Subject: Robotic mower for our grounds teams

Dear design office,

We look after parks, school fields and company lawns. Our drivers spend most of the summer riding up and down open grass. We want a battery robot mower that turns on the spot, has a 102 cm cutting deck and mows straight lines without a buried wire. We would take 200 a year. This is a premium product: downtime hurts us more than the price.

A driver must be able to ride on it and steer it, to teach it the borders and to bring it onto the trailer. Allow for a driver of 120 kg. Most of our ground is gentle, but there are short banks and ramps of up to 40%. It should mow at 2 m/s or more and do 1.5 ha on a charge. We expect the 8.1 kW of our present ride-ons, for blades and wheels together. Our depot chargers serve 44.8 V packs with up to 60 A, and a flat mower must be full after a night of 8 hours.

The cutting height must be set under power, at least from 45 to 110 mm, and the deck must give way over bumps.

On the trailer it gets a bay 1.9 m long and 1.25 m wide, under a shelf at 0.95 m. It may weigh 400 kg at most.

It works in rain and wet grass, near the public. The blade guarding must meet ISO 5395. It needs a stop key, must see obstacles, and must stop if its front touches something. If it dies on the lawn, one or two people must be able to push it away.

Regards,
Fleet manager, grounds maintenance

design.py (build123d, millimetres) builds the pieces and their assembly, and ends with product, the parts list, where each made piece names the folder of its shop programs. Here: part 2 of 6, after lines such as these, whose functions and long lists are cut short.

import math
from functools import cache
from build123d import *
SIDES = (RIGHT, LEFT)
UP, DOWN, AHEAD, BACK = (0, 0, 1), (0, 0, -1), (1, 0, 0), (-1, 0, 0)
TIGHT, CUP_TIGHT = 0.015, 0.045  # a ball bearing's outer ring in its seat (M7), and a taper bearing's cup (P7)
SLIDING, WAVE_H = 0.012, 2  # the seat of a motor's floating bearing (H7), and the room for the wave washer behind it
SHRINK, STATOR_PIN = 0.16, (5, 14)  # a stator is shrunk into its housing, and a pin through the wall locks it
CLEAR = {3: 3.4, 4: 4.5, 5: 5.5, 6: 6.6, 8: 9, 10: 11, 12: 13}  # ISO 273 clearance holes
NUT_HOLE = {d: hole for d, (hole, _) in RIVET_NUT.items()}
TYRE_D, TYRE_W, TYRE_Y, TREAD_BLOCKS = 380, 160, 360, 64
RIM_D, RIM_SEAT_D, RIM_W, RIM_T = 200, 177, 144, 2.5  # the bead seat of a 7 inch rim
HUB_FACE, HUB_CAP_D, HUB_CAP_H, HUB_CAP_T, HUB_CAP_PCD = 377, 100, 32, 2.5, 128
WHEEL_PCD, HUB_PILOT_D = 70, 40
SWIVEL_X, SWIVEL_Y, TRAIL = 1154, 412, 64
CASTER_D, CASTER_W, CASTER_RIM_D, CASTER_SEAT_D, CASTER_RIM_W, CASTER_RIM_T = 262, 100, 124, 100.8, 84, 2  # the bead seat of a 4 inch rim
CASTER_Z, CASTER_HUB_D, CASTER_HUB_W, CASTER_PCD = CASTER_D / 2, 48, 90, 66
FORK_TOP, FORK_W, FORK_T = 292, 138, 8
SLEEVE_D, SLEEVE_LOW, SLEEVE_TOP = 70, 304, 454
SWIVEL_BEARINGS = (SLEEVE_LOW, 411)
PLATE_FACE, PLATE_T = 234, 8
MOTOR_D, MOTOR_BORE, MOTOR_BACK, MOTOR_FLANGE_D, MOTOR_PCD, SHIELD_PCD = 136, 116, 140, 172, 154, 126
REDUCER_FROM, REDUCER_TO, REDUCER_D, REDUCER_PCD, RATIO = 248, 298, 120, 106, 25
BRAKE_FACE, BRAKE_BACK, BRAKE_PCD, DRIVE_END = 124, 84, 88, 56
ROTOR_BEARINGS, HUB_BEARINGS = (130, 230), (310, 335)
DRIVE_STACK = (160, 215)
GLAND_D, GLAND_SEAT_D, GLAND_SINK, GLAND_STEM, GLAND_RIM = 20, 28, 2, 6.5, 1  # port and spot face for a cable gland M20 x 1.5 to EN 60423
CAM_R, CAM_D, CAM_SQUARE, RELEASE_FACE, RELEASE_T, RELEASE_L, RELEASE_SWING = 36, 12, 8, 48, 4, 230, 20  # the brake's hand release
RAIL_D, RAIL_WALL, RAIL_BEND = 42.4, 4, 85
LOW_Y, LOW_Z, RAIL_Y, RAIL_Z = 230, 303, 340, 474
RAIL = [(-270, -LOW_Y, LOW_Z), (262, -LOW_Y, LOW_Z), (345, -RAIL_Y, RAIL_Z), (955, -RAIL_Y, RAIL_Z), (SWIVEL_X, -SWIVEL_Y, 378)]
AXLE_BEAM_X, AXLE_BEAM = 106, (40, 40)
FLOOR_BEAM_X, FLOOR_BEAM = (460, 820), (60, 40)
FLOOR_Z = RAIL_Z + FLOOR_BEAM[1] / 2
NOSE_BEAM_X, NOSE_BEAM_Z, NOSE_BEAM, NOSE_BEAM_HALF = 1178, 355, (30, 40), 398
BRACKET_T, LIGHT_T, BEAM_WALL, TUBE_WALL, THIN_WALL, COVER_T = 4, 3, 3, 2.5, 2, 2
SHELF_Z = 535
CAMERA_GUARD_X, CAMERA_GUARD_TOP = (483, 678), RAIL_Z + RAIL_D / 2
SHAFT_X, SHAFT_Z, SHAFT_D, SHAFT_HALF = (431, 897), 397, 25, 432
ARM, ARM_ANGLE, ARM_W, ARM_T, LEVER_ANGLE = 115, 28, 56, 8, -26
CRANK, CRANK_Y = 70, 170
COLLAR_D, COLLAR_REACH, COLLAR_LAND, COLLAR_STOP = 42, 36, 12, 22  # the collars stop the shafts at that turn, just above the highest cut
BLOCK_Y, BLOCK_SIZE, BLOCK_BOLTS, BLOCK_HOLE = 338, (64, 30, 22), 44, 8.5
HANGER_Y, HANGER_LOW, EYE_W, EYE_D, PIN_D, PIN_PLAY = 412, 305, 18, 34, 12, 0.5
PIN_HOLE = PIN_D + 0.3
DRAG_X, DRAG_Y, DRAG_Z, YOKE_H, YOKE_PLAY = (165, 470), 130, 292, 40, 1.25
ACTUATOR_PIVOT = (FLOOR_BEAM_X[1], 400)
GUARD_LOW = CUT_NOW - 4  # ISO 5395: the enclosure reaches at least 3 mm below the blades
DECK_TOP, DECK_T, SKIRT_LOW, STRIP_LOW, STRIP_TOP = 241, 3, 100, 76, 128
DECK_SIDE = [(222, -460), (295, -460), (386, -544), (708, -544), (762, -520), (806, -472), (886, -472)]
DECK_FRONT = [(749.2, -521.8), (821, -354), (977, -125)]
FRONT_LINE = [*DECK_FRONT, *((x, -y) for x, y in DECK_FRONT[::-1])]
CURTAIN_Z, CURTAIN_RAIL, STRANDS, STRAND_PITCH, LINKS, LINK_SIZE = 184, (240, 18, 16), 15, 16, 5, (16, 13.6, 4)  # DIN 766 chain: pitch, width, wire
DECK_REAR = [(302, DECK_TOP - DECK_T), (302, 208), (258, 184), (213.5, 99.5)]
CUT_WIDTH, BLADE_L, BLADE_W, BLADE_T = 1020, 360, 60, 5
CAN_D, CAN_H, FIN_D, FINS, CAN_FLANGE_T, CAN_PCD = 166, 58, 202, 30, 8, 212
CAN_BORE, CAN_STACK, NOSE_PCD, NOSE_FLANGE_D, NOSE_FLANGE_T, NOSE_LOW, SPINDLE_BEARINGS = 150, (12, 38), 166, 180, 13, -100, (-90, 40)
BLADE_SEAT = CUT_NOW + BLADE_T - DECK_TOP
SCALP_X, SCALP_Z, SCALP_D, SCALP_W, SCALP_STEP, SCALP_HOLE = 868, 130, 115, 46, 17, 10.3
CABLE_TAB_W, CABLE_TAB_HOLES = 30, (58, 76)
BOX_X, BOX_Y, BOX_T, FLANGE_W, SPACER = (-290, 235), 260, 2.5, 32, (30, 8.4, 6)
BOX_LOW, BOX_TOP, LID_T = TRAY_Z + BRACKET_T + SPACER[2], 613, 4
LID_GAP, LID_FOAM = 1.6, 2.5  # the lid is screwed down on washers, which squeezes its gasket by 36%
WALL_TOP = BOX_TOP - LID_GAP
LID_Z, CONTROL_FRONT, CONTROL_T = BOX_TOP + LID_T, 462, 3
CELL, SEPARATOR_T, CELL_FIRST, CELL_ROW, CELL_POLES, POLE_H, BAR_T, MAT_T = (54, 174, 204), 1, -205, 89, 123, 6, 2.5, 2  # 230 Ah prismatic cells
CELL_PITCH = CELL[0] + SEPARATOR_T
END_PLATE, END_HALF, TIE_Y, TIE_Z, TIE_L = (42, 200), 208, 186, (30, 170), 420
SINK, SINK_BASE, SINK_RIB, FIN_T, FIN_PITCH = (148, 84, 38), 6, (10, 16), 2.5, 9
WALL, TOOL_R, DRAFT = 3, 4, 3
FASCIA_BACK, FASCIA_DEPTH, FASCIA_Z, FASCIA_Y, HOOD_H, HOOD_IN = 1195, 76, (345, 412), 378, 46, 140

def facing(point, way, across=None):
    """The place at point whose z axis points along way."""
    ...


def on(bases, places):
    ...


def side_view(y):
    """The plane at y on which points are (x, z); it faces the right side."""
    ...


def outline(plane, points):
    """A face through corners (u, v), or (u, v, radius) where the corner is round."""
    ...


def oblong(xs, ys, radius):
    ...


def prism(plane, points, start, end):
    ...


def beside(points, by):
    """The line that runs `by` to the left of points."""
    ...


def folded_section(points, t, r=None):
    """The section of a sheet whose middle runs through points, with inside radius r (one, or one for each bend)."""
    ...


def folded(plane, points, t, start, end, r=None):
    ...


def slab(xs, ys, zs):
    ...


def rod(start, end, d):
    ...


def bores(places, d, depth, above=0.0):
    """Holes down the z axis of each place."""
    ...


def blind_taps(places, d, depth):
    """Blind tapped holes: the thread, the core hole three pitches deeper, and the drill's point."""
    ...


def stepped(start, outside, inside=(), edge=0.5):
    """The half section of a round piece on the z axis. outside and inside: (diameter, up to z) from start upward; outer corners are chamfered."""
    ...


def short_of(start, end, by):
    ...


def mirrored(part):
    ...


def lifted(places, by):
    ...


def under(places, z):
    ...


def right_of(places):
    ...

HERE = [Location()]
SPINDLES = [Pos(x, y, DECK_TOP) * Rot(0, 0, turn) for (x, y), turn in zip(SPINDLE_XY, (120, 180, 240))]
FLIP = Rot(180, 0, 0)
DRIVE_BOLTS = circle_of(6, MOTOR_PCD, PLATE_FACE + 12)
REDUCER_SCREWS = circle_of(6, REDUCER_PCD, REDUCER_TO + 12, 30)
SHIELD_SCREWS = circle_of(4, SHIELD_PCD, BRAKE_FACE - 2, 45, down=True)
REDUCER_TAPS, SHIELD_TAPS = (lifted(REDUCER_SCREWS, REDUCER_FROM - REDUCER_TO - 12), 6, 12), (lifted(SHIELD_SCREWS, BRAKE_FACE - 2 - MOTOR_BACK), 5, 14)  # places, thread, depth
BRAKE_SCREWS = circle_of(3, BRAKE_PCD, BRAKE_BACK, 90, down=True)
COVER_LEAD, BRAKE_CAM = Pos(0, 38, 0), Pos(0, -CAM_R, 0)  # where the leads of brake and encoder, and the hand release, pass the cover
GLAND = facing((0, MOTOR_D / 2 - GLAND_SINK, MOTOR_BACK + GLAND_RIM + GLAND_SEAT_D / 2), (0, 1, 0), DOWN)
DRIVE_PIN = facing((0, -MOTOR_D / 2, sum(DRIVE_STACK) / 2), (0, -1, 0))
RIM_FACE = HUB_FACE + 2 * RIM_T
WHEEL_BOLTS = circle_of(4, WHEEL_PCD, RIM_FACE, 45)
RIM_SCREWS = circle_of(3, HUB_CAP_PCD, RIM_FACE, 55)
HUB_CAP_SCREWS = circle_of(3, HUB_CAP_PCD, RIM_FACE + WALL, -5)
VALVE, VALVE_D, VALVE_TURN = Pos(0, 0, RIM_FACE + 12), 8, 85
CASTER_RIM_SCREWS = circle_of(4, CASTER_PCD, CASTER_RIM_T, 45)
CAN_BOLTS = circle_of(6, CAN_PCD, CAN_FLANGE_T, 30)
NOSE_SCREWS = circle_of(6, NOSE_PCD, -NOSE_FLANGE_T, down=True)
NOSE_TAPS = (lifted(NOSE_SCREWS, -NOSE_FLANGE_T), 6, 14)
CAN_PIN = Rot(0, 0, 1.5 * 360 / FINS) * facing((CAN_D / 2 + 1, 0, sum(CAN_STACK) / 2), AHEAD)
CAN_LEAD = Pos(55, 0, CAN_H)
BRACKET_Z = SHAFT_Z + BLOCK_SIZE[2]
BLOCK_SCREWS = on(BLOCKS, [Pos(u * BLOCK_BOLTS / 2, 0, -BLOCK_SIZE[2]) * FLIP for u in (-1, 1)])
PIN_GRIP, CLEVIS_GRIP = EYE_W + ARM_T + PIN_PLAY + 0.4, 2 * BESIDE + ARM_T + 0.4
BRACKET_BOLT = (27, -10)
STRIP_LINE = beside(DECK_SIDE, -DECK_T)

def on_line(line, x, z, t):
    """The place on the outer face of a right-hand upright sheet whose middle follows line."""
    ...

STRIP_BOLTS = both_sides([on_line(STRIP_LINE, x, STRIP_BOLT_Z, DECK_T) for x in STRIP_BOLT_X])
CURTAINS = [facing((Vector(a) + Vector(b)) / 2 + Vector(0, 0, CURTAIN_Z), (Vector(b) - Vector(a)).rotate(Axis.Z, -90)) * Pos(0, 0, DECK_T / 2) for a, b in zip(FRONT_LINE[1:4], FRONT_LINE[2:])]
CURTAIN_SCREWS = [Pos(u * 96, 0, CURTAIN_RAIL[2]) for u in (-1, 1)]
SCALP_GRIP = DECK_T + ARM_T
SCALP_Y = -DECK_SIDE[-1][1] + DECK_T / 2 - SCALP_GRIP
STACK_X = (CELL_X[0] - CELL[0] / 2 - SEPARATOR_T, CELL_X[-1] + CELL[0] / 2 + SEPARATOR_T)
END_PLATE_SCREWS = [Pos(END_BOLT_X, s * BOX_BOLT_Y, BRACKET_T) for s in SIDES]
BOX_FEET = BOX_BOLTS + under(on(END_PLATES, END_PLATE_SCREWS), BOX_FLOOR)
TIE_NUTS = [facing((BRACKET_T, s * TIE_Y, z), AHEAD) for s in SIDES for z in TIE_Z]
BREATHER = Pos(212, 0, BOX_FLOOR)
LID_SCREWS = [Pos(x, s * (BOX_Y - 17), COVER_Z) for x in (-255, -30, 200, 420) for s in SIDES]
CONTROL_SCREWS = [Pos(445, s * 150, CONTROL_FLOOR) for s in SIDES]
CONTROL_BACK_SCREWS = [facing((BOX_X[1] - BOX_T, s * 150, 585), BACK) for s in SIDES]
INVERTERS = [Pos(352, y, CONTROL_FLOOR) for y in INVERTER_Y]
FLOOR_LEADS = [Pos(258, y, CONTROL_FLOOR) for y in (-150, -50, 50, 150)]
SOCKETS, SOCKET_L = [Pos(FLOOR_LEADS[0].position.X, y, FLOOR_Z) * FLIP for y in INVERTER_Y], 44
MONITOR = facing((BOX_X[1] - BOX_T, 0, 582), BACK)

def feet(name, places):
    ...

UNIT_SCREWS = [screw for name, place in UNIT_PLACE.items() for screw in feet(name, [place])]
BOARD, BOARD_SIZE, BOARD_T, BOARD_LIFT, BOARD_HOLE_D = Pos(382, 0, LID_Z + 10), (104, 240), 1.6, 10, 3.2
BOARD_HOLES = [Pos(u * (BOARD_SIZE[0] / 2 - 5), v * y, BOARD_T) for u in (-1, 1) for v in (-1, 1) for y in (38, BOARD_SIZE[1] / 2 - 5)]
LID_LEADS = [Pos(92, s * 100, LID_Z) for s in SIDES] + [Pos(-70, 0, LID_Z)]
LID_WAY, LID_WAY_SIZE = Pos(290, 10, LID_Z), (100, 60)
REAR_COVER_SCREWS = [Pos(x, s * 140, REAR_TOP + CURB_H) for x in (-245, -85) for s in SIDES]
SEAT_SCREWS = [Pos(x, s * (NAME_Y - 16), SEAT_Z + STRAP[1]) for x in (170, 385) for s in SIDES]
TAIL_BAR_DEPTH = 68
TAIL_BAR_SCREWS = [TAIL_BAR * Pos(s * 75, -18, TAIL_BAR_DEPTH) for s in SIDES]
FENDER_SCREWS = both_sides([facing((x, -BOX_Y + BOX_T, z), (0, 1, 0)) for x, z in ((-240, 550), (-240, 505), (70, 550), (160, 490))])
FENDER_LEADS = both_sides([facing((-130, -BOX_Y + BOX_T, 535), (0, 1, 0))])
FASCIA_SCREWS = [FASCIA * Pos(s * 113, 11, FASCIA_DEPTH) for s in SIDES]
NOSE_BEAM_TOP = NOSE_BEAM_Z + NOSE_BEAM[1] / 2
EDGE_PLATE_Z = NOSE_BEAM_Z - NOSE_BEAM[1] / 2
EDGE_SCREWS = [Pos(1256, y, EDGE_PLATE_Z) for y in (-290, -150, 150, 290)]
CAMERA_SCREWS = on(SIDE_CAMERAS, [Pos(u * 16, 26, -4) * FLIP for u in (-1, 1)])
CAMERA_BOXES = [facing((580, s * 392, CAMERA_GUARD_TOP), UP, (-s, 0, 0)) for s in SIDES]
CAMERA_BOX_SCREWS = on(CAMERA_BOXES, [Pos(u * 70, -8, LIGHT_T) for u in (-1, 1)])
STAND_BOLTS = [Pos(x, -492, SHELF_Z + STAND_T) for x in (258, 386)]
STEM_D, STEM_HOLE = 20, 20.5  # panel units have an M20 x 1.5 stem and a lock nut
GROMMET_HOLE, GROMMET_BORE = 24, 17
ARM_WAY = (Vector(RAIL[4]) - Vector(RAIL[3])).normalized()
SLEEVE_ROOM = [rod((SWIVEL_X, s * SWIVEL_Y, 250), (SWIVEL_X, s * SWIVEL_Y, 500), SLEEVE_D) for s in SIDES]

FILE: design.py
@cache
def make_front_bracket_right():
    """Carries the front lift shaft and the front side camera."""
    web, floor, back = -RAIL_Y + RAIL_D / 2 + BRACKET_T / 2, BRACKET_Z + BRACKET_T / 2, FLOOR_BEAM_X[1] + FLOOR_BEAM[0] / 2
    with BuildPart() as bracket:
        add(folded(Plane.YZ, [(web, 486), (web, floor), (-380, floor)], BRACKET_T, back, 940))
        add(folded(Plane.XZ, [(back - 9, 450), (back - 9, floor), (back + 20, floor)], BRACKET_T, 330, 380))
        add(prism(Plane.XY, [(930, -380), (1008, -380, 5), (1008, -332, 5), (930, -332)], BRACKET_Z, BRACKET_Z + BRACKET_T))
        add(bores(BLOCK_SCREWS[4:6], NUT_HOLE[8], 60), mode=Mode.SUBTRACT)
        add(bores(CAMERA_SCREWS[4:6], NUT_HOLE[5], 12), mode=Mode.SUBTRACT)
    return bracket.part


def make_front_bracket_left():
    return mirrored(make_front_bracket_right())


def make_console_shelf():
    z = SHELF_Z - BRACKET_T / 2
    with BuildPart() as shelf:
        add(folded(Plane.YZ, [(-512, z - 20), (-512, z), (-480, z)], BRACKET_T, 242, 402))  # the lip is deep enough for the brake
        add(prism(Plane.XY, [(242, -500), (402, -500), (430, -440, 10), (430, -350, 5), (290, -350, 10), (242, -420, 10)], SHELF_Z - BRACKET_T, SHELF_Z))
        add(bores(STAND_BOLTS, NUT_HOLE[8], 12), mode=Mode.SUBTRACT)
    return shelf.part


RIB_L, RIB_DEPTH, RIB_TURN = 130, 30, 34
RIB_ROOT = -RAIL_Y - RAIL_D / 2 - BRACKET_T
SHELF_RIBS = [Pos(x, RIB_ROOT - BRACKET_T / 2 * math.sin(math.radians(turn)), SHELF_Z - BRACKET_T) * Rot(0, 0, -90 - turn) for x, turn in ((398, 0), (345, RIB_TURN))]


def make_shelf_rib():
    """Under the shelf, from the rear bracket out to a bolt of the console's stand."""
    with BuildPart() as rib:
        add(prism(Plane.XZ, [(0, 0), (0, -RIB_DEPTH), (RIB_L, -12), (RIB_L, 0)], -BRACKET_T / 2, BRACKET_T / 2))
    return rib.part


def make_camera_guard():
    """Lies on the rail; drawn about the middle of the camera box under it."""
    t, half = LIGHT_T, (CAMERA_GUARD_X[1] - CAMERA_GUARD_X[0]) / 2
    with BuildPart() as guard:
        add(folded(Plane.XZ, [(-half, -68), (-half, t / 2), (half, t / 2), (half, -68)], t, -28, 36, 6))
        add(slab((-half + 12, half - 12), (0, 62), (0, t)))
        add(bores([CAMERA_BOXES[0].inverse() * p for p in CAMERA_BOX_SCREWS[:2]], CLEAR[5], t), mode=Mode.SUBTRACT)
    return guard.part


# The gussets lie in the upright plane of the caster arm; u runs from the sleeve's axis back along the arm.
ARM_RUN = Vector(ARM_WAY.X, ARM_WAY.Y).normalized()
ARM_FALL = -ARM_WAY.Z / math.hypot(ARM_WAY.X, ARM_WAY.Y)
GUSSETS = [facing((SWIVEL_X, s * SWIVEL_Y, RAIL[4][2]), UP, (-ARM_RUN.X, s * ARM_RUN.Y, 0)) for s in SIDES]


def on_arm(u, side):
    return u, u * ARM_FALL + side * RAIL_D / 2 * math.hypot(1, ARM_FALL)


def make_upper_gusset():
    with BuildPart() as gusset:
        add(prism(Plane.XZ, [on_arm(SLEEVE_D / 2, 1), on_arm(146, 1), (146, on_arm(146, 1)[1] + 4), (SLEEVE_D / 2, 68)], -BRACKET_T / 2, BRACKET_T / 2))
    return gusset.part


def make_lower_gusset():
    with BuildPart() as gusset:
        add(prism(Plane.XZ, [on_arm(SLEEVE_D / 2, -1), on_arm(138, -1), (118, -6, 10), (SLEEVE_D / 2, -58)], -BRACKET_T / 2, BRACKET_T / 2))
        with Locations(Plane.XZ):
            with Locations((88, -6), (73, -14)):
                Hole(3.3)
    return gusset.part


def make_edge_plate():
    with BuildPart() as plate:
        add(prism(Plane.XY, [(1166, -405, 5), (1208, -405, 10), (1266, -335, 30), (1266, 335, 30), (1208, 405, 10), (1166, 405, 5)], EDGE_PLATE_Z - BRACKET_T, EDGE_PLATE_Z))
        add(SLEEVE_ROOM, mode=Mode.SUBTRACT)
        add(bores(EDGE_SCREWS, CLEAR[6], 10), mode=Mode.SUBTRACT)
    return plate.part


def make_fascia_bracket():
    t, face = LIGHT_T, FASCIA_BACK + FASCIA_DEPTH - WALL
    with BuildPart() as bracket:
        add(folded(Plane.XZ, [(NOSE_BEAM_X - 8, NOSE_BEAM_TOP + t / 2), (face - t / 2, NOSE_BEAM_TOP + t / 2), (face - t / 2, 400)], t, -128, 128))
        add(bores(FASCIA_SCREWS, NUT_HOLE[6], 10), mode=Mode.SUBTRACT)
    return bracket.part


def make_drag_lug():
    back = AXLE_BEAM_X + AXLE_BEAM[0] / 2 - DRAG_X[0]
    with BuildPart() as lug:
        add(prism(Plane.XZ, [(back, -5), (-10, -17, 12), (17, -17, 14), (17, 17, 14), (back, 27)], -ARM_T / 2, ARM_T / 2))
        with Locations(Plane.XZ):
            Hole(PIN_HOLE / 2)
    return lug.part


def make_actuator_lug():
    top = RAIL_Z - FLOOR_BEAM[1] / 2 - ACTUATOR_PIVOT[1]
    with BuildPart() as lug:
        add(prism(Plane.XZ, [(-25, top), (-17, -17, 14), (17, -17, 14), (25, top)], -ARM_T / 2, ARM_T / 2))
        with Locations(Plane.XZ):
            Hole(PIN_HOLE / 2)
    return lug.part


def make_caster_sleeve():
    """Seats for two 6205 bearings."""
    with BuildPart() as sleeve:
        revolve(stepped(SLEEVE_LOW, [(SLEEVE_D, SLEEVE_TOP)], [(52 - TIGHT, SWIVEL_BEARINGS[0] + 15), (46, SWIVEL_BEARINGS[1]), (52 - TIGHT, SWIVEL_BEARINGS[1] + 16), (54, SLEEVE_TOP)], 0.7), Axis.Z)
    return sleeve.part


def make_sleeve_cap():
    with BuildPart() as cap:
        revolve(stepped(SLEEVE_TOP - 10, [(54.08, SLEEVE_TOP), (SLEEVE_D + 1, SLEEVE_TOP + 7)], [(46, SLEEVE_TOP + 2), (0, SLEEVE_TOP + 7)], 1.5), Axis.Z)
    return cap.part


# ======== casters
@cache
def make_fork_right():
    # The fork is too deep for the brake, so two halves are welded at the stem
    y, z, boss = (FORK_T - FORK_W) / 2, FORK_TOP - FORK_T / 2, 31
    with BuildPart() as fork:
        add(folded(Plane.YZ, [(y, 268), (y, z), (0, z)], FORK_T, -47, 45, 15))
        with BuildSketch(side_view(y)):
            with BuildLine():
                Polyline((-47, 268), (45, 268), (45, 256))
                CenterArc((-TRAIL, CASTER_Z), boss, 0, 360)
            make_hull()
            add(outline(Plane.XY, [(-22, 250, 5), (16, 250, 5), (-38, 162, 5), (-60, 165, 5)]), mode=Mode.SUBTRACT)
            with Locations((-TRAIL, CASTER_Z)):
                Circle(6.15, mode=Mode.SUBTRACT)
        extrude(amount=FORK_T / 2, both=True)
        add(bores([Pos(0, 0, FORK_TOP)], 24.3, FORK_T), mode=Mode.SUBTRACT)
    return fork.part


def make_fork_left():
    return mirrored(make_fork_right())


STEM_THREAD = (SWIVEL_BEARINGS[1] + 18, SWIVEL_BEARINGS[1] + 41)  # M16


def make_caster_stem():
    low, high = SWIVEL_BEARINGS
    with BuildPart() as stem:
        revolve(stepped(FORK_TOP - FORK_T, [(24, FORK_TOP), (32, low), (25.01, low + 16), (24.98, high + 14), (13, STEM_THREAD[0]), (16, STEM_THREAD[1])]), Axis.Z)
    return stem.part


def ring(outside, bore, length, edge=0.5):
    with BuildPart() as part:
        revolve(stepped(0, [(outside, length)], [(bore, length)], edge), Axis.Z)
    return part.part


def make_stem_spacer():
    return ring(32, 25.3, SWIVEL_BEARINGS[1] - SWIVEL_BEARINGS[0] - 15)


def make_caster_hub():
    """Seats for two 6203 bearings, the second 0.2 deeper so that the distance tube sets it, and a flange for the rim halves."""
    half = CASTER_HUB_W / 2
    with BuildPart() as hub:
        revolve(stepped(-half, [(CASTER_HUB_D, -CASTER_RIM_T - 8), (80, -CASTER_RIM_T), (CASTER_HUB_D, half)], [(40 - TIGHT, 12 - half), (34, half - 12.2), (40 - TIGHT, half)]), Axis.Z)
        add(bores(CASTER_RIM_SCREWS, 6, 20), mode=Mode.SUBTRACT)
    return hub.part


AXLE_SHORT = 0.3  # at each end: the bolt clamps spacers, inner rings and distance tube, and leaves the axle free


def make_caster_axle():
    return ring(16.98, 12.2, FORK_W - 2 * FORK_T - 2 * AXLE_SHORT)


def make_distance_tube():
    return ring(24, 17.2, CASTER_HUB_W - 2 * 12)


def make_caster_spacer():
    return ring(24, 17.2, (FORK_W - CASTER_HUB_W) / 2 - FORK_T)


def rim_line(hole, seat_d, rim_d, depth, t, well):
    """The middle of a spun rim half: disc, well, bead seat and flange, from the disc's back at z = 0."""
    r = (seat_d - t) / 2
    steps = [(r - well, t / 2), (r - well + 1, depth - 30), (r, depth - 21)] if well else [(r, t / 2)]
    return [(hole / 2, t / 2), *steps, (r, depth - t / 2), (rim_d / 2, depth - t / 2)]


CASTER_RIM = rim_line(CASTER_HUB_D + 0.4, CASTER_SEAT_D, CASTER_RIM_D, CASTER_RIM_W / 2, CASTER_RIM_T, 0)


def make_caster_rim():
    with BuildPart() as rim:
        revolve(outline(Plane.XZ, folded_section(CASTER_RIM, CASTER_RIM_T, 4)), Axis.Z)
        add(bores(CASTER_RIM_SCREWS, CLEAR[6], 5), mode=Mode.SUBTRACT)
    return rim.part


BEAD_STRETCH = 0.022


def tyre_section(d, w, seat_d, rim_d, rim_w, shoulder, wall):
    """Beads on the seats between the flanges, bulging side walls and a crowned tread."""
    r, seat, bead, waist = d / 2, seat_d / 2 * (1 - BEAD_STRETCH), rim_w / 2, (rim_d + d) / 4 - 8
    outer = [(seat, bead - 12), (seat, bead, 5), (rim_d / 2 + 2, bead), (rim_d / 2 + 6, w / 2 - 3, 6), (waist, w / 2, 100), (r - 5, w / 2 - 5, shoulder), (r, w / 8)]
    inner = [(r - wall - 4, w / 2 - wall - 6, shoulder - wall), (rim_d / 2 + 10, w / 2 - wall - 4, 4)]
    half = inner + outer
    return outline(Plane.XZ, half + [(p[0], -p[1], *p[2:]) for p in half[::-1]])


def make_caster_tyre():
    with BuildPart() as tyre:
        revolve(tyre_section(CASTER_D, CASTER_W, CASTER_SEAT_D, CASTER_RIM_D, CASTER_RIM_W - 2 * CASTER_RIM_T, 26, 8), Axis.Z)
    return tyre.part


# ======== rear wheels
RIM_INNER = rim_line(HUB_PILOT_D + 0.4, RIM_SEAT_D, RIM_D, HUB_FACE + RIM_T - TYRE_Y + RIM_W / 2, RIM_T, 9)
RIM_OUTER = rim_line(HUB_PILOT_D + 0.4, RIM_SEAT_D, RIM_D, TYRE_Y + RIM_W / 2 - HUB_FACE - RIM_T, RIM_T, 9)
RIM_JOINT = Pos(0, 0, HUB_FACE + RIM_T)


def rim_half(line, place, rim_screw, cap_screw):
    with BuildPart() as rim:
        revolve(outline(Plane.XZ, folded_section(line, RIM_T, 5)), Axis.Z)
        for screws, d in ((WHEEL_BOLTS, CLEAR[10]), (RIM_SCREWS, rim_screw), (HUB_CAP_SCREWS, cap_screw)):
            add(bores([place.inverse() * p for p in screws], d, 10), mode=Mode.SUBTRACT)
    return rim.part


def make_rim_inner():
    return rim_half(RIM_INNER, RIM_JOINT * FLIP, NUT_HOLE[6], NUT_HOLE[5])


def make_rim_outer():
    with BuildPart() as rim:
        add(rim_half(RIM_OUTER, RIM_JOINT, CLEAR[6], CLEAR[5]))
        add(rod((70, 0, 0), (84, 0, 0), VALVE_D).moved(RIM_JOINT.inverse() * VALVE * Rot(0, 0, VALVE_TURN)), mode=Mode.SUBTRACT)
    return rim.part


def make_rear_tyre():
    r = TYRE_D / 2
    with BuildPart() as tyre:
        revolve(tyre_section(TYRE_D, TYRE_W, RIM_SEAT_D, RIM_D, RIM_W - 2 * RIM_T, 26, 12), Axis.Z)
        revolve([outline(Plane.XZ, [(r - 7, z - 2), (r + 1, z - 2.5), (r + 1, z + 2.5), (r - 7, z + 2)]) for z in (-48, -27, -9, 9, 27, 48)], Axis.Z, mode=Mode.SUBTRACT)
        sipe = prism(Plane.XZ, [(r - 6, -56), (r - 14, -68), (r - 30, -75), (r - 30, -90), (r + 2, -90), (r + 2, 90), (r - 30, 90), (r - 30, 75), (r - 14, 68), (r - 6, 56)], -2, 2)
        add([sipe.moved(Rot(0, 0, 360 * (k + 0.5) / TREAD_BLOCKS) * Rot(9, 0, 0)) for k in range(TREAD_BLOCKS)], mode=Mode.SUBTRACT)
    return tyre.part


def hub_cap_body(inset):
    r = HUB_CAP_D / 2 - inset
    with BuildPart() as body:
        revolve(outline(Plane.XZ, [(0, -inset), (r + 1.5 + inset * 0.05, -inset), (r, HUB_CAP_H - 3 - inset, 4 - inset), (r - 7 + inset / 2, HUB_CAP_H - 3 - inset), (r - 9 + inset / 2, HUB_CAP_H - inset), (0, HUB_CAP_H - inset)]), Axis.Z)
    return body.part


def make_hub_cap():
    screws = [Pos(0, 0, -RIM_FACE) * p for p in HUB_CAP_SCREWS]
    with BuildPart() as cap:
        add(prism(Plane.XY, [(*tuple(Vector(HUB_CAP_PCD / 2 + reach, 0).rotate(Axis.Z, 60 * k - 5))[:2], r) for k, (reach, r) in enumerate([(9, 10), (-8, 30)] * 3)], 0, WALL))
        add(hub_cap_body(0))
        add(hub_cap_body(HUB_CAP_T), mode=Mode.SUBTRACT)
        add(bores(screws, CLEAR[5], 5), mode=Mode.SUBTRACT)
    return cap.part


# ======== wheel drives
def keyway(d, width, depth, start, end):
    """The seat of a DIN 6885 A key on a shaft's +x side."""
    with BuildPart() as seat:
        with BuildSketch(Plane.YZ.offset(d / 2 - depth)):
            with Locations((0, (start + end) / 2)):
                SlotOverall(end - start, width, rotation=90)
        extrude(amount=depth + 1)
    return seat.part


def key_slot(d, width, rise, start, end):
    return slab((0, d / 2 + rise), (-width / 2, width / 2), (start, end))


# (shaft diameter, width, depth in the shaft, from, to)
SUN_KEY, BRAKE_KEY, BLADE_KEY = (16, 5, 3, 251, 267), (16, 5, 3, 102, 118), (22, 6, 3.5, BLADE_SEAT + 12, BLADE_SEAT + 37)

def key_at(key):
    return Pos(key[0] / 2 - key[2], 0, (key[3] + key[4]) / 2)


def make_drive_housing():
    """Holds the stator and the front 6204 bearing; its flange bolts to the motor plate and its face takes the reducer."""
    with BuildPart() as housing:
        revolve(stepped(MOTOR_BACK, [(MOTOR_D, PLATE_FACE), (MOTOR_FLANGE_D, PLATE_FACE + 12), (REDUCER_D, REDUCER_FROM)],
                        [(MOTOR_BORE, DRIVE_STACK[1]), (MOTOR_BORE - 6, ROTOR_BEARINGS[1] - 2), (47 - TIGHT, ROTOR_BEARINGS[1] + 14), (40, REDUCER_FROM)]), Axis.Z)
        add(bores(DRIVE_BOLTS, CLEAR[8], 12), mode=Mode.SUBTRACT)
        add(blind_taps(*REDUCER_TAPS) + blind_taps(*SHIELD_TAPS), mode=Mode.SUBTRACT)
        add(bores([GLAND], GLAND_SEAT_D, 0, 3), mode=Mode.SUBTRACT)
        add(bores([GLAND], GLAND_D, 12) + bores([DRIVE_PIN], STATOR_PIN[0], 12), mode=Mode.SUBTRACT)
    return housing.part


def make_drive_shield():
    """The rear 6204 bearing floats in it on a wave washer."""
    with BuildPart() as shield:
        revolve(stepped(BRAKE_FACE, [(MOTOR_D, MOTOR_BACK), (MOTOR_BORE - 0.04, MOTOR_BACK + 4)], [(40, ROTOR_BEARINGS[0] - WAVE_H), (47 + SLIDING, MOTOR_BACK + 4)]), Axis.Z)
        add(bores(SHIELD_SCREWS, CLEAR[5], 18), mode=Mode.SUBTRACT)
        add(bores(BRAKE_SCREWS, 5, 70), mode=Mode.SUBTRACT)
    return shield.part


def make_rotor_shaft():
    back, front = ROTOR_BEARINGS
    with BuildPart() as shaft:
        revolve(stepped(BRAKE_BACK + 2, [(15.98, back - 1), (20.01, back + 14), (26, 158), (30.05, 212), (36, 216), (26, front), (20.01, front + 15), (15.98, 270)]), Axis.Z)
        add([keyway(*SUN_KEY), keyway(*BRAKE_KEY)], mode=Mode.SUBTRACT)
    return shaft.part


DRIVE_COVER = [(0, 1), (55.5, 1), (55.5, BRAKE_FACE - DRIVE_END - 1), (MOTOR_D / 2, BRAKE_FACE - DRIVE_END - 1)]


def make_drive_cover():
    with BuildPart() as cover:
        revolve(outline(Plane.XZ, folded_section(DRIVE_COVER, COVER_T, [4, 2])), Axis.Z)
        add(bores([Pos(0, 0, -DRIVE_END) * p for p in SHIELD_SCREWS], CLEAR[5], 4), mode=Mode.SUBTRACT)
        add(bores(lifted([COVER_LEAD, BRAKE_CAM], COVER_T), GROMMET_HOLE, COVER_T), mode=Mode.SUBTRACT)
    return cover.part


def make_release_lever():
    """Reaches back under the tail. Swung up or down, it holds the brake off, so the mower can be pushed without power."""
    with BuildPart() as lever:
        add(prism(Plane.XZ, [(12, -12, 10), (12, 12, 10), (-20, 12, 20), (50 - RELEASE_L, 24, 20), (-RELEASE_L, 44, 8), (-RELEASE_L, 18, 8), (50 - RELEASE_L, 8, 20), (-20, -12, 20)], -RELEASE_T / 2, RELEASE_T / 2))
        Box(CAM_SQUARE + 0.15, RELEASE_T, CAM_SQUARE + 0.15, mode=Mode.SUBTRACT)
    return lever.part


def make_axle_housing():
    """Cups of two 32006 taper roller bearings back to back, and a 38 x 56 x 7 seal."""
    inner, outer = HUB_BEARINGS
    with BuildPart() as housing:
        revolve(stepped(REDUCER_TO, [(REDUCER_D, REDUCER_TO + 12), (76, HUB_FACE - 14)], [(57, inner), (55 - CUP_TIGHT, inner + 17), (49, outer), (55 - CUP_TIGHT, outer + 19), (56, HUB_FACE - 14)]), Axis.Z)
        add(bores(REDUCER_SCREWS, CLEAR[6], 12), mode=Mode.SUBTRACT)
    return housing.part


AXLE_THREAD = (HUB_BEARINGS[0] - 10, HUB_BEARINGS[0] - 0.5)  # M30 x 1.5
AXLE_HEX, AXLE_TIP, AXLE_HEX_END = 24, 272, 298  # the hexagon that the reducer's carrier drives: 104 MPa on its flats at 250 Nm


def stub_axle_blank():
    inner, outer = HUB_BEARINGS
    with BuildPart() as axle:
        revolve(stepped(AXLE_TIP, [(27.5, AXLE_THREAD[0]), (30, AXLE_THREAD[1]), (27.5, inner + 2.5), (30.02, outer + 17), (38, HUB_FACE - 12), (92, HUB_FACE), (HUB_PILOT_D, HUB_FACE + 7)]), Axis.Z)
    return axle.part


def make_stub_axle():
    with BuildPart() as axle:
        add(stub_axle_blank())
        with BuildSketch(Plane.XY.offset(AXLE_TIP)):
            Circle(AXLE_HEX)
            RegularPolygon(AXLE_HEX / 2, 6, major_radius=False, mode=Mode.SUBTRACT)
        extrude(amount=AXLE_HEX_END - AXLE_TIP, mode=Mode.SUBTRACT)
        add(bores(WHEEL_BOLTS, 10, 17), mode=Mode.SUBTRACT)
    return axle.part


# ======== deck
DECK_UNDER = DECK_TOP - DECK_T
SKIRT_END = tuple(short_of(DECK_SIDE[3], DECK_SIDE[4], 4))[:2]


def make_deck_top():
    side = [(DECK_REAR[0][0] - 4, DECK_SIDE[1][1] - 7), *beside(DECK_SIDE, -DECK_T / 2)[2:4], (756, -525), *beside(FRONT_LINE, -DECK_T / 2)[1:3]]
    with BuildPart() as top:
        add(prism(Plane.XY, [(x, s * y, 5) for s in (1, -1) for x, y in side[::s]], DECK_UNDER, DECK_TOP))
        add(bores(SPINDLES, NOSE_FLANGE_D + 1, DECK_T), mode=Mode.SUBTRACT)
        add(bores(on(SPINDLES, CAN_BOLTS), CLEAR[8], 20), mode=Mode.SUBTRACT)
        add(bores([Pos(713, s * 467, DECK_TOP) for s in SIDES], 12, DECK_T), mode=Mode.SUBTRACT)  # wash ports
    return top.part


@cache
def make_side_skirt_right():
    y0, y1 = DECK_SIDE[0][1], DECK_SIDE[-1][1]
    with BuildPart() as skirt:
        add(folded(Plane.XY, [*DECK_SIDE[:4], SKIRT_END], DECK_T, SKIRT_LOW, DECK_UNDER))
        add(folded(Plane.XY, DECK_SIDE[3:], DECK_T, SKIRT_LOW, 156).cut(slab((600, 730), (-600, -400), (0, 300))))
        add(prism(side_view(y0), [(220, 112), (257, 188), (289, 206), (289, 250), (220, 250)], -5, 5), mode=Mode.SUBTRACT)
        add(prism(side_view(y1), [(812, 156), (812, 170), (890, 170), (890, 142)], -5, 5), mode=Mode.SUBTRACT)
        add(prism(side_view(y1), [(850, 110), (850, 84, 6), (886, 84, 8), (886, 110)], -DECK_T / 2, DECK_T / 2))
        add(bores(right_of(STRIP_BOLTS), NUT_HOLE[6], 8), mode=Mode.SUBTRACT)
        add(bores([on_line(DECK_SIDE, 352, z, DECK_T) for z in (200, 172)], 7, 5), mode=Mode.SUBTRACT)
        add(bores([facing((SCALP_X, y1 - 2, SCALP_Z - SCALP_STEP * k), (0, -1, 0)) for k in range(3)], SCALP_HOLE, 5), mode=Mode.SUBTRACT)
    return skirt.part


def make_side_skirt_left():
    return mirrored(make_side_skirt_right())


def make_scalp_bracket():
    """Doubles the skirt's tongue, and braces it to the front skirt."""
    root = on_line(DECK_FRONT, DECK_FRONT[0][0], 0, DECK_T)
    back = Plane(root).intersect(Axis((0, -SCALP_Y, 0), AHEAD)).X
    with BuildPart() as bracket:
        add(prism(Plane.XZ, [(back, SKIRT_LOW), (836, SKIRT_LOW), (850, 84, 6), (886, 84, 8), (886, 143, 4), (back, 176)], -ARM_T / 2, ARM_T / 2))
        with Locations(Plane.XZ):
            with Locations(*[(SCALP_X, SCALP_Z - SCALP_STEP * k) for k in range(3)]):
                Hole(SCALP_HOLE / 2)
    return bracket.part


@cache
def make_edge_strip_right():
    line = [*STRIP_LINE[:-1], (846, STRIP_LINE[-1][1])]
    turns = (DECK_T, 2 * DECK_T, 2 * DECK_T, 2 * DECK_T, DECK_T)
    with BuildPart() as strip:
        add(folded(Plane.XY, line, DECK_T, STRIP_LOW, STRIP_TOP, list(turns)))
        for x in (392, 488, 602):
            add(prism(side_view(STRIP_LINE[2][1]), [(x, STRIP_TOP - 5), (x + 46, STRIP_TOP - 5), (x + 46, STRIP_TOP + 6, 2), (x, STRIP_TOP + 6, 2)], -DECK_T / 2, DECK_T / 2))
        add([prism(Plane(on_line(STRIP_LINE, x, STRIP_TOP, DECK_T)), [(-20, -6, 2), (20, -6, 2), (20, 6, 2), (-20, 6, 2)], -DECK_T, 0) for x in (325, 736)])
        add(bores(right_of(STRIP_BOLTS), 7, 5), mode=Mode.SUBTRACT)
    return strip.part


def make_edge_strip_left():
    return mirrored(make_edge_strip_right())


def make_front_skirt():
    """With the edge strips and the rear tube it shuts the blades' plane all round."""
    with BuildPart() as skirt:
        add(folded(Plane.XY, FRONT_LINE, DECK_T, GUARD_LOW, DECK_UNDER))
        add(bores(on(CURTAINS, CURTAIN_SCREWS), NUT_HOLE[6], CURTAIN_RAIL[2] + DECK_T), mode=Mode.SUBTRACT)
    return skirt.part


REAR_HALF = -DECK_SIDE[0][1] - DECK_T / 2
REAR_TUBE_D, REAR_TUBE_WALL = 21.3, 2.6
REAR_TUBE = short_of(DECK_REAR[2], DECK_REAR[3], -REAR_TUBE_D / 2)


def make_rear_deflector():
    with BuildPart() as deflector:
        add(folded(Plane.XZ, DECK_REAR, DECK_T, -REAR_HALF, REAR_HALF))
    return deflector.part


def make_rear_tube():
    with BuildPart() as tube:
        with BuildSketch():
            Circle(REAR_TUBE_D / 2)
            Circle(REAR_TUBE_D / 2 - REAR_TUBE_WALL, mode=Mode.SUBTRACT)
        extrude(amount=REAR_HALF + DECK_T, both=True)
    return tube.part


BAFFLE_R = BLADE_L / 2 + 14


def make_baffle():
    """Leads the clippings round the front of a blade's circle."""
    with BuildPart() as baffle:
        add(folded(Plane.XY, [(BAFFLE_R, -15), (BAFFLE_R, BAFFLE_R), (-15, BAFFLE_R)], DECK_T, GUARD_LOW - DECK_TOP, -DECK_T, BAFFLE_R - DECK_T / 2))
    return baffle.part


def make_hanger_bracket():
    """Drawn about its pin; the long foot points to the middle of the deck."""
    foot = DECK_TOP - HANGER_LOW
    with BuildPart() as bracket:
        add(prism(Plane.XZ, [(-8, foot), (84, foot), (84, -22, 6), (48, -20, 8), (38, 15, 14), (-17, 17, 15), (-17, -30, 10)], -ARM_T / 2, ARM_T / 2))
        with Locations(Plane.XZ):
            Hole(PIN_HOLE / 2)
            with Locations(BRACKET_BOLT):
                Hole(CLEAR[10] / 2)
    return bracket.part


def make_deck_lug():
    foot = DECK_TOP - DRAG_Z
    with BuildPart() as lug:
        add(prism(Plane.XZ, [(-45, foot), (45, foot), (14, 17, 14), (-14, 17, 14)], -ARM_T / 2, ARM_T / 2))
        with Locations(Plane.XZ):
            Hole(PIN_HOLE / 2)
    return lug.part


def make_cable_tab():
    """Carries a blade cable's clip: an outer one in its lower hole, the middle one in its upper hole.."""
    half, top = CABLE_TAB_W / 2, CABLE_TAB_HOLES[-1] + CABLE_TAB_W / 2
    with BuildPart() as tab:
        add(prism(Plane.XZ, [(-half, 0), (half, 0), (half, top, 10), (-half, top, 10)], -BRACKET_T / 2, BRACKET_T / 2))
        with Locations(Plane.XZ):
            with Locations(*[(0, z) for z in CABLE_TAB_HOLES]):
                Hole(CLEAR[8] / 2)
    return tab.part


def make_motor_shield():
    """Stands beside the middle motor."""
    with BuildPart() as shield:
        add(folded(Plane.YZ, [(-132, 0), (-132, 58), (-152, 58)], DECK_T, -70, 70))
        add(bores([facing((u * 29, -135, 24), (0, -1, 0)) for u in (-1, 1)], 16, 6), mode=Mode.SUBTRACT)
    return shield.part


def make_tie_down_right():
    with BuildPart() as lug:
        add(folded(Plane.YZ, [(-330, 208), (-330, DECK_TOP + 2), (-290, DECK_TOP + 2)], BRACKET_T, 846, 918))
        add(slab((800, 850), (-322, -290), (DECK_TOP, DECK_TOP + BRACKET_T)))
        add(bores([facing((866, -334, 220), (0, -1, 0))], 11, 8), mode=Mode.SUBTRACT)
    return lug.part


def make_tie_down_left():
    return mirrored(make_tie_down_right())


def make_scalp_wheel():
    with BuildPart() as wheel:
        r = SCALP_D / 2
        revolve(outline(Plane.XZ, [(8.15, 6), (22, 6), (24, 4), (34, 4), (38, 0), (r, 0, 12), (r, SCALP_W, 12), (38, SCALP_W), (34, SCALP_W - 4), (24, SCALP_W - 4), (22, SCALP_W - 6), (8.15, SCALP_W - 6)]), Axis.Z)
    return wheel.part


SCALP_GAP = 3
SCALP_THREAD, SCALP_HEX, SCALP_HEAD = (-SCALP_GRIP - 14, -SCALP_GRIP + 0.5), 22, 5.5  # M10
SCALP_TOP = SCALP_GAP + SCALP_W


def scalp_axle_blank():
    with BuildPart() as axle:
        revolve(stepped(SCALP_THREAD[0], [(10, SCALP_THREAD[1]), (7.8, SCALP_THREAD[1] + 2.5), (10, 0), (16, SCALP_TOP - SCALP_HEAD), (26, SCALP_TOP)]), Axis.Z)
    return axle.part


def make_scalp_axle():
    with BuildPart() as axle:
        add(scalp_axle_blank())
        with BuildSketch(Plane.XY.offset(SCALP_TOP)):
            Circle(SCALP_HEX)
            RegularPolygon(SCALP_HEX / 2, 6, major_radius=False, mode=Mode.SUBTRACT)
        extrude(amount=-SCALP_HEAD, mode=Mode.SUBTRACT)
    return axle.part


def make_scalp_spacer():
    return ring(26, 16.2, SCALP_GAP + 5.7)


# ======== blade motors
STOCK = 2  # for machining
CAN_SEATS = [(CAN_BORE, 0, CAN_STACK[1]), (52 + SLIDING, SPINDLE_BEARINGS[1], SPINDLE_BEARINGS[1] + 15 + WAVE_H)]  # stator and floating upper bearing
CAN_POCKET = [(CAN_SEATS[1][0] / 2 - STOCK - draft, z) for draft, z in ((0, SPINDLE_BEARINGS[1]), (0.6, CAN_H + 0.5))]  # the bearing pocket as cast: (radius, z) at mouth and floor


def can_core():
    """The room in the housing as cast, with stock on its bore and in the bearing boss.."""
    bore, roof, boss = CAN_BORE / 2 - STOCK, CAN_H - 6, SPINDLE_BEARINGS[1]
    with BuildPart() as core:
        revolve(outline(Plane.XZ, [(0, -STOCK), (bore, -STOCK), (bore - 2, roof, 3), (33, roof, 3), (32, boss), *CAN_POCKET, (0, CAN_POCKET[1][1])]), Axis.Z)
    return core.part


def can_body():
    """The outside of the finned housing as cast, with stock on its foot."""
    top = CAN_H

    def fin(out, high):
        levels = ((CAN_FLANGE_T - 1, 3.2, out), (high, 1.9, out - 3))
        return Solid.make_loft([outline(Plane.XY.offset(z), [(CAN_D / 2 - 4, -w), (tip, -w), (tip, w), (CAN_D / 2 - 4, w)]).outer_wire() for z, w, tip in levels], True)

    with BuildPart() as can:
        revolve(outline(Plane.XZ, [(0, -STOCK), (FIN_D / 2 + 2, -STOCK), (FIN_D / 2 + 1.5, CAN_FLANGE_T), (CAN_D / 2 + 1, CAN_FLANGE_T, 3), (CAN_D / 2 - 1, top, 4), (34, top, 3), (31, top + 6, 3), (0, top + 6)]), Axis.Z)
        add([fin(FIN_D / 2 - 3 * (k % 5 in (2, 3)), top - 6 if k % 5 else top - 2).moved(Rot(0, 0, 360 * k / FINS)) for k in range(FINS)])
        with Locations(*[Pos(p.position.X, p.position.Y, -STOCK) for p in CAN_BOLTS]):
            Cone(12, 11.5, CAN_FLANGE_T + STOCK, align=(Align.CENTER, Align.CENTER, Align.MIN))
        with Locations(*under(NOSE_SCREWS, CAN_FLANGE_T - 1)):
            Cone(8.5, 7.5, 17, align=(Align.CENTER, Align.CENTER, Align.MIN))
        rib = prism(Plane.YZ, [(-3, top - 1), (3, top - 1), (2, top + 4), (-2, top + 4)], 28, 70)
        add([rib.moved(Rot(0, 0, 30 + 60 * k)) for k in range(6)])
    return can.part


def make_blade_motor_housing():
    with BuildPart() as can:
        add(can_body())
        add(can_core(), mode=Mode.SUBTRACT)
        split(bisect_by=Plane.XY, keep=Keep.TOP)
        add([rod((0, 0, start), (0, 0, end), d) for d, start, end in CAN_SEATS], mode=Mode.SUBTRACT)
        add(bores(CAN_BOLTS, CLEAR[8], CAN_FLANGE_T), mode=Mode.SUBTRACT)
        add(blind_taps(*NOSE_TAPS), mode=Mode.SUBTRACT)
        add(bores([CAN_PIN], STATOR_PIN[0], 12, 2), mode=Mode.SUBTRACT)
        add(bores([CAN_LEAD], GROMMET_HOLE, 8), mode=Mode.SUBTRACT)
    return can.part


def make_spindle_nose():
    """The lower end shield: it reaches down to the blade with a 6205 bearing and a 32 x 45 x 7 seal.."""
    low = SPINDLE_BEARINGS[0]
    with BuildPart() as nose:
        revolve(stepped(NOSE_LOW, [(66, -25), (76, -NOSE_FLANGE_T), (NOSE_FLANGE_D, 0), (CAN_BORE - 0.04, 3)], [(45, low - 2), (36, low - 0.8), (45, low), (52 - TIGHT, low + 16), (53, 3)]), Axis.Z)
        add(bores(NOSE_SCREWS, CLEAR[6], NOSE_FLANGE_T), mode=Mode.SUBTRACT)
    return nose.part


SPINDLE_END, BLADE_TAP = BLADE_SEAT + 8, 24
ADAPTER_TOP, KEY_RISE = BLADE_SEAT + 40, 2.8


def make_spindle_shaft():
    low, high = SPINDLE_BEARINGS
    with BuildPart() as shaft:
        revolve(stepped(SPINDLE_END, [(21.98, ADAPTER_TOP + COVER_T + 1), (25.01, low + 15), (31, 7), (38, 11), (32.05, 37.5), (31, high), (25.01, high + 15)]), Axis.Z)
        add(blind_taps([Pos(0, 0, SPINDLE_END) * FLIP], 10, BLADE_TAP), mode=Mode.SUBTRACT)
        add(keyway(*BLADE_KEY), mode=Mode.SUBTRACT)
    return shaft.part


def make_seal_sleeve():
    """Takes the blade bolt's load from the grass cup to the lower bearing's inner ring."""
    return ring(32, 25.1, SPINDLE_BEARINGS[0] - ADAPTER_TOP - COVER_T)


def make_blade_adapter():
    with BuildPart() as adapter:
        revolve(stepped(BLADE_SEAT, [(58, BLADE_SEAT + 8), (40, ADAPTER_TOP)], [(22, ADAPTER_TOP)]), Axis.Z)
        add(key_slot(*BLADE_KEY[:2], KEY_RISE, BLADE_SEAT, ADAPTER_TOP), mode=Mode.SUBTRACT)
    return adapter.part


GRASS_CUP = [(11.1, 1), (38, 1), (38, 22)]


def make_grass_cup():
    with BuildPart() as cup:
        revolve(outline(Plane.XZ, folded_section(GRASS_CUP, COVER_T, 4)), Axis.Z)
    return cup.part


BLADE_EDGE, BLADE_BEVEL, BLADE_LAND, BLADE_HOLE, WING_L = 110, 30, 0.4, 10.3, 80
BLADE_HALF = (BLADE_L / 2 - 2, BLADE_W / 2 - 4)


def blade_blank():
    half, w = BLADE_HALF
    with BuildPart() as blank:
        Box(2 * half, 2 * w, BLADE_T, align=(Align.CENTER, Align.CENTER, Align.MIN))
        for turn in (0, 180):
            add(slab((half - WING_L - 8, half), (4, w), (0, BLADE_T)).moved(Rot(0, 0, turn)), mode=Mode.SUBTRACT)
            add(folded(Plane.YZ, [(0, BLADE_T / 2), (13, BLADE_T / 2), (38, BLADE_T / 2 + 12)], BLADE_T, half - WING_L, half - 3, 15).moved(Rot(0, 0, turn)))
        Hole(BLADE_HOLE / 2)
    return blank.part


def make_blade():
    """Turns clockwise seen from above: a bevel leads at each end and a wing trails."""
    (half, w), rise = BLADE_HALF, math.tan(math.radians(BLADE_BEVEL))
    with BuildPart() as blade:
        add(blade_blank())
        bevel = prism(Plane.YZ, [(-w - 1, BLADE_LAND - rise), (-w + 10, BLADE_LAND + 10 * rise), (-w - 1, 8)], half - BLADE_EDGE, half + 1)
        add([bevel, bevel.moved(Rot(0, 0, 180))], mode=Mode.SUBTRACT)
    return blade.part


def make_blade_washer():
    return ring(50, BLADE_HOLE, 4)


# ======== lift
def make_lift_shaft():
    with BuildPart() as shaft:
        Cylinder(SHAFT_D / 2, 2 * SHAFT_HALF)
    return shaft.part


def lever(length, width, tip, hole):
    """A plate on a lift shaft, reaching toward -x."""
    with BuildPart() as plate:
        with BuildSketch(Plane.XZ):
            if tip == width:
                SlotCenterPoint((-length / 2, 0), (0, 0), width)
            else:
                lean = math.asin((width - tip) / 2 / length)
                Polygon(*[(x - r * math.sin(lean), v * r * math.cos(lean)) for x, r, v in ((0, width / 2, 1), (-length, tip / 2, 1), (-length, tip / 2, -1), (0, width / 2, -1))], align=None)
                Circle(width / 2)
                with Locations((-length, 0)):
                    Circle(tip / 2)
            Circle(SHAFT_D / 2 + 0.15, mode=Mode.SUBTRACT)
            with Locations((-length, 0)):
                Circle(hole / 2, mode=Mode.SUBTRACT)
        extrude(amount=ARM_T / 2, both=True)
    return plate.part


def make_lift_arm():
    return lever(ARM, ARM_W, ARM_W, PIN_HOLE)


def make_lift_arm_inner():
    return lever(ARM, 44, 30, PIN_HOLE)


def make_service_lever():
    """Welded flush with the shaft's end, clear of the corners of the hanger's lock nut."""
    return lever(ARM, ARM_W, ARM_W, 23)


def make_lift_crank():
    return lever(CRANK, 46, 32, PIN_HOLE)


def make_shaft_collar():
    """Locates the shaft. Its nose meets the bracket above and stops a rising deck short of the side cameras.."""
    r, top = COLLAR_D / 2, BRACKET_Z - SHAFT_Z
    with BuildPart() as collar:
        with BuildSketch(Plane.XZ):
            Circle(r)
            Polygon((0, r), (COLLAR_LAND - COLLAR_REACH, top), (-COLLAR_REACH, top), (-COLLAR_REACH, top - COLLAR_LAND), (0, -r), align=None)
            Circle(SHAFT_D / 2 + 0.15, mode=Mode.SUBTRACT)
        extrude(amount=ARM_T / 2, both=True)
    return collar.part


def make_bearing_block():
    """One half of a split plain bearing; its bore runs along y."""
    with BuildPart() as block:
        Box(*BLOCK_SIZE, align=(Align.CENTER, Align.CENTER, Align.MIN))
        Cylinder(SHAFT_D / 2 + 0.1, BLOCK_SIZE[1], rotation=(90, 0, 0), mode=Mode.SUBTRACT)
        with Locations(*[(u * BLOCK_BOLTS / 2, 0) for u in (-1, 1)]):
            Hole(BLOCK_HOLE / 2)
    return block.part


def grooved_pin(grip):
    """The groove takes a DIN 6799 9 clip."""
    with BuildPart() as pin:
        revolve(stepped(-grip - 4.15, [(PIN_D - 0.05, -grip - 1.15), (9, -grip), (PIN_D - 0.05, 0), (24, 4)], edge=0.7), Axis.Z)
    return pin.part


def make_pivot_pin():
    return grooved_pin(PIN_GRIP)


def make_clevis_pin():
    return grooved_pin(CLEVIS_GRIP)


# Two arms and a web are welded into a yoke, which pushes the deck and holds it sideways.
def make_yoke_arm():
    length = DRAG_X[1] - DRAG_X[0]
    with BuildPart() as arm:
        with BuildSketch(Plane.XZ):
            SlotCenterPoint((length / 2, 0), (0, 0), YOKE_H)
            with Locations((0, 0), (length, 0)):
                Circle(PIN_HOLE / 2, mode=Mode.SUBTRACT)
        extrude(amount=ARM_T / 2, both=True)
    return arm.part


def make_yoke_web():
    """Its rear edge is cut back for the wheel motors' cables."""
    y, back, front = DRAG_Y - ARM_T / 2, DRAG_X[0] + 32, DRAG_X[1] - 40
    half = [(front, y), (back, y), (back, y - 12, 5), (back + 100, y - 40, 20)]
    with BuildPart() as web:
        add(prism(Plane.XY, half + [(p[0], -p[1], *p[2:]) for p in half[::-1]], -LIGHT_T / 2, LIGHT_T / 2))
    return web.part


# ======== battery and controller box
RIBS, RIB_SIZE, RIB_R, RIB_Z = (-157, -89, 48), (78, 22, 3), 4, 420


def trough(xs, low, t):
    """Floor and end walls of a box, fitted under the flanges of its sides; the seams are welded tight."""
    x0, x1, z, y = xs[0] + t / 2, xs[1] - t / 2, low + t / 2, BOX_Y - t
    corner = [(BOX_Y, WALL_TOP + 1), (BOX_Y, WALL_TOP - 20), (y, WALL_TOP - 20), (y, WALL_TOP - t, t), (BOX_Y - FLANGE_W, WALL_TOP - t), (BOX_Y - FLANGE_W, WALL_TOP + 1)]
    with BuildPart() as tub:
        add(folded(Plane.XZ, [(x0, WALL_TOP), (x0, z), (x1, z), (x1, WALL_TOP)], t, -y, y))
        add([prism(Plane.YZ, [(s * p[0], *p[1:]) for p in corner], xs[0] - 1, xs[1] + 1) for s in SIDES], mode=Mode.SUBTRACT)
    return tub.part


def box_side(xs, low, t):
    y, z = t / 2 - BOX_Y, WALL_TOP - t / 2
    return folded(Plane.YZ, [(y, low), (y, z), (FLANGE_W - BOX_Y, z)], t, *xs)


def make_battery_tub():
    with BuildPart() as tub:
        add(trough(BOX_X, BOX_LOW, BOX_T))
        add(bores(BOX_FEET, CLEAR[8], 5) + bores(CONTROL_BACK_SCREWS, CLEAR[6], 5), mode=Mode.SUBTRACT)
        add(bores(TAIL_BAR_SCREWS, NUT_HOLE[6], TAIL_BAR_DEPTH + 14), mode=Mode.SUBTRACT)
        add(bores(feet("Cell monitor", [MONITOR]), CLEAR[5], 10), mode=Mode.SUBTRACT)
        add(bores([TAIL_LEAD, BREATHER], GROMMET_HOLE, 5), mode=Mode.SUBTRACT)
    return tub.part


TAIL_LEAD = facing((BOX_X[0] + BOX_T, 38, 366), AHEAD)


@cache
def make_battery_side_right():
    length, width, high = RIB_SIZE
    with BuildPart() as side:
        add(box_side(BOX_X, BOX_LOW, BOX_T))
        for inside, mode in ((0, Mode.ADD), (BOX_T, Mode.SUBTRACT)):
            for x in RIBS:
                with BuildSketch(side_view(-BOX_Y + inside)):
                    with Locations((x, RIB_Z)):
                        RectangleRounded(width + 2 * high, length + 2 * high, RIB_R + high)
                extrude(amount=high, taper=45, mode=mode)
        add(bores(right_of(LID_SCREWS), NUT_HOLE[6], 15), mode=Mode.SUBTRACT)
        add(bores(right_of(FENDER_SCREWS), 7, 5), mode=Mode.SUBTRACT)
        add(bores(right_of(FENDER_LEADS), GROMMET_HOLE, 5), mode=Mode.SUBTRACT)
    return side.part


def make_battery_side_left():
    return mirrored(make_battery_side_right())


def make_cell_mat():
    """Insulates and cushions the cells' bottoms.."""
    half = CELL_ROW + CELL[1] / 2 + 2
    with BuildPart() as mat:
        add(prism(Plane.XY, oblong((STACK_X[0] + 0.5, STACK_X[1] - 0.5), (-half, half), 3), 0, MAT_T))
    return mat.part


def make_separator():
    """Insulates the cans from each other and from the end plates.."""
    with BuildPart() as sheet:
        add(prism(Plane.YZ, oblong((-TIE_Y - 10, TIE_Y + 10), (MAT_T, MAT_T + CELL[2]), 5), -SEPARATOR_T / 2, SEPARATOR_T / 2))
        add(bores(TIE_NUTS, CLEAR[8], 2 * BRACKET_T), mode=Mode.SUBTRACT)
    return sheet.part


def make_end_plate():
    """A channel: four tie rods draw it against the cells with 3 kN a row, which bends it with 75 MPa.."""
    (flange, high), t, half = END_PLATE, BRACKET_T, TIE_Y - 14
    with BuildPart() as plate:
        add(folded(Plane.XZ, [(flange, t / 2), (t / 2, t / 2), (t / 2, high - t / 2), (flange, high - t / 2)], t, -END_HALF, END_HALF))
        add([slab((-1, flange), (s * half, s * END_HALF), (high - 3 * t, high)) for s in SIDES], mode=Mode.SUBTRACT)
        add(bores(END_PLATE_SCREWS + TIE_NUTS, CLEAR[8], t), mode=Mode.SUBTRACT)
    return plate.part


def make_cell_bar():
    """Its hump gives as the cells swell.."""
    half, z = CELL_PITCH / 2 + 12, BAR_T / 2
    with BuildPart() as bar:
        add(folded(Plane.XZ, [(-half, z), (-15, z), (0, z + 8), (15, z), (half, z)], BAR_T, -12, 12))
        with GridLocations(CELL_PITCH, 0, 2, 1):
            Hole(CLEAR[6] / 2)
    return bar.part


TUNNEL_LEADS = [facing((CONTROL_FRONT - CONTROL_T, y, 517), BACK) for y in (-45, 45)]
SIDE_LEAD = facing((300, -BOX_Y + CONTROL_T, 580), (0, 1, 0))


CONTROL_X = (BOX_X[1], CONTROL_FRONT)

def make_controller_box():
    with BuildPart() as box:
        add(trough(CONTROL_X, FLOOR_Z, CONTROL_T))
        add(bores(CONTROL_SCREWS, CLEAR[6], 4) + bores(CONTROL_BACK_SCREWS, NUT_HOLE[6], 8), mode=Mode.SUBTRACT)
        add(bores(feet("Inverter", INVERTERS) + feet("Cell monitor", [MONITOR]), CLEAR[5], 12), mode=Mode.SUBTRACT)
        add(bores(FLOOR_LEADS + TUNNEL_LEADS, GROMMET_HOLE, 4) + bores(SOCKETS, STEM_HOLE, 4), mode=Mode.SUBTRACT)
    return box.part


@cache
def controller_side():
    with BuildPart() as side:
        add(box_side(CONTROL_X, FLOOR_Z, CONTROL_T))
        add(bores(right_of(LID_SCREWS), NUT_HOLE[6], 15), mode=Mode.SUBTRACT)
    return side.part


def make_controller_side_right():
    with BuildPart() as side:
        add(controller_side())
        add(bores([SIDE_LEAD], GROMMET_HOLE, 4), mode=Mode.SUBTRACT)
    return side.part


def make_controller_side_left():
    return mirrored(controller_side())


def sink_section():
    """Half of a heat sink's profile, from the middle rib outward, and its mirror image."""
    (_, width, high), (rib, rib_high) = SINK, SINK_RIB
    half = [(rib / 2, -rib_high), (rib / 2, -SINK_BASE)]
    for edge in (width / 2 - k * FIN_PITCH for k in range(3, -1, -1)):
        half += [(edge - FIN_T, -SINK_BASE), (edge - FIN_T, -high), (edge, -high), (edge, -SINK_BASE if edge < width / 2 else 0)]
    return half + [(-y, z) for y, z in half[::-1]]


def make_heat_sink():
    """Hangs in the open air under each inverter."""
    with BuildPart() as sink:
        add(prism(Plane.YZ, sink_section(), -SINK[0] / 2, SINK[0] / 2))
        add(bores(under(feet("Inverter", HERE), 0), 5, SINK_RIB[1]), mode=Mode.SUBTRACT)
    return sink.part


LID_OUTLINE = oblong((BOX_X[0], CONTROL_FRONT), (-BOX_Y, BOX_Y), 8)


def make_lid_gasket():
    """One window over each box.."""
    lip, ys = 10, (FLANGE_W - BOX_Y, BOX_Y - FLANGE_W)
    with BuildPart() as gasket:
        add(prism(Plane.XY, LID_OUTLINE, 0, LID_FOAM))
        add([prism(Plane.XY, oblong(xs, ys, 8), 0, LID_FOAM) for xs in ((BOX_X[0] + lip, BOX_X[1] - lip / 2), (BOX_X[1] + lip / 2, CONTROL_FRONT - lip))], mode=Mode.SUBTRACT)
        add(bores(under(LID_SCREWS, LID_FOAM), 13, LID_FOAM), mode=Mode.SUBTRACT)
    return gasket.part


def make_battery_lid():
    """Shuts both boxes, and spreads the heat of the units on it.."""
    with BuildPart() as lid:
        add(prism(Plane.XY, LID_OUTLINE, BOX_TOP, LID_Z))
        add(bores(LID_SCREWS, CLEAR[6], 10), mode=Mode.SUBTRACT)
        add(bores(REAR_COVER_SCREWS + SEAT_SCREWS, NUT_HOLE[6], 200), mode=Mode.SUBTRACT)
        add(bores(UNIT_SCREWS, NUT_HOLE[5], 10), mode=Mode.SUBTRACT)
        add(bores(on([BOARD], BOARD_HOLES), 3, 20), mode=Mode.SUBTRACT)
        add(bores(LID_LEADS, GROMMET_HOLE, LID_T), mode=Mode.SUBTRACT)
        with BuildSketch(Plane(LID_WAY)):
            SlotOverall(*LID_WAY_SIZE, rotation=90)
        extrude(amount=-LID_T, mode=Mode.SUBTRACT)
    return lid.part


def make_safety_board():
    with BuildPart() as board:
        with BuildSketch():
            Rectangle(*BOARD_SIZE)
        extrude(amount=BOARD_T)
        add(bores(BOARD_HOLES, BOARD_HOLE_D, BOARD_T), mode=Mode.SUBTRACT)
    return board.part


# ======== covers
def within(place, places):
    """Places of the product, in the axes of the piece that sits at place."""
    return [place.inverse() * p for p in places]
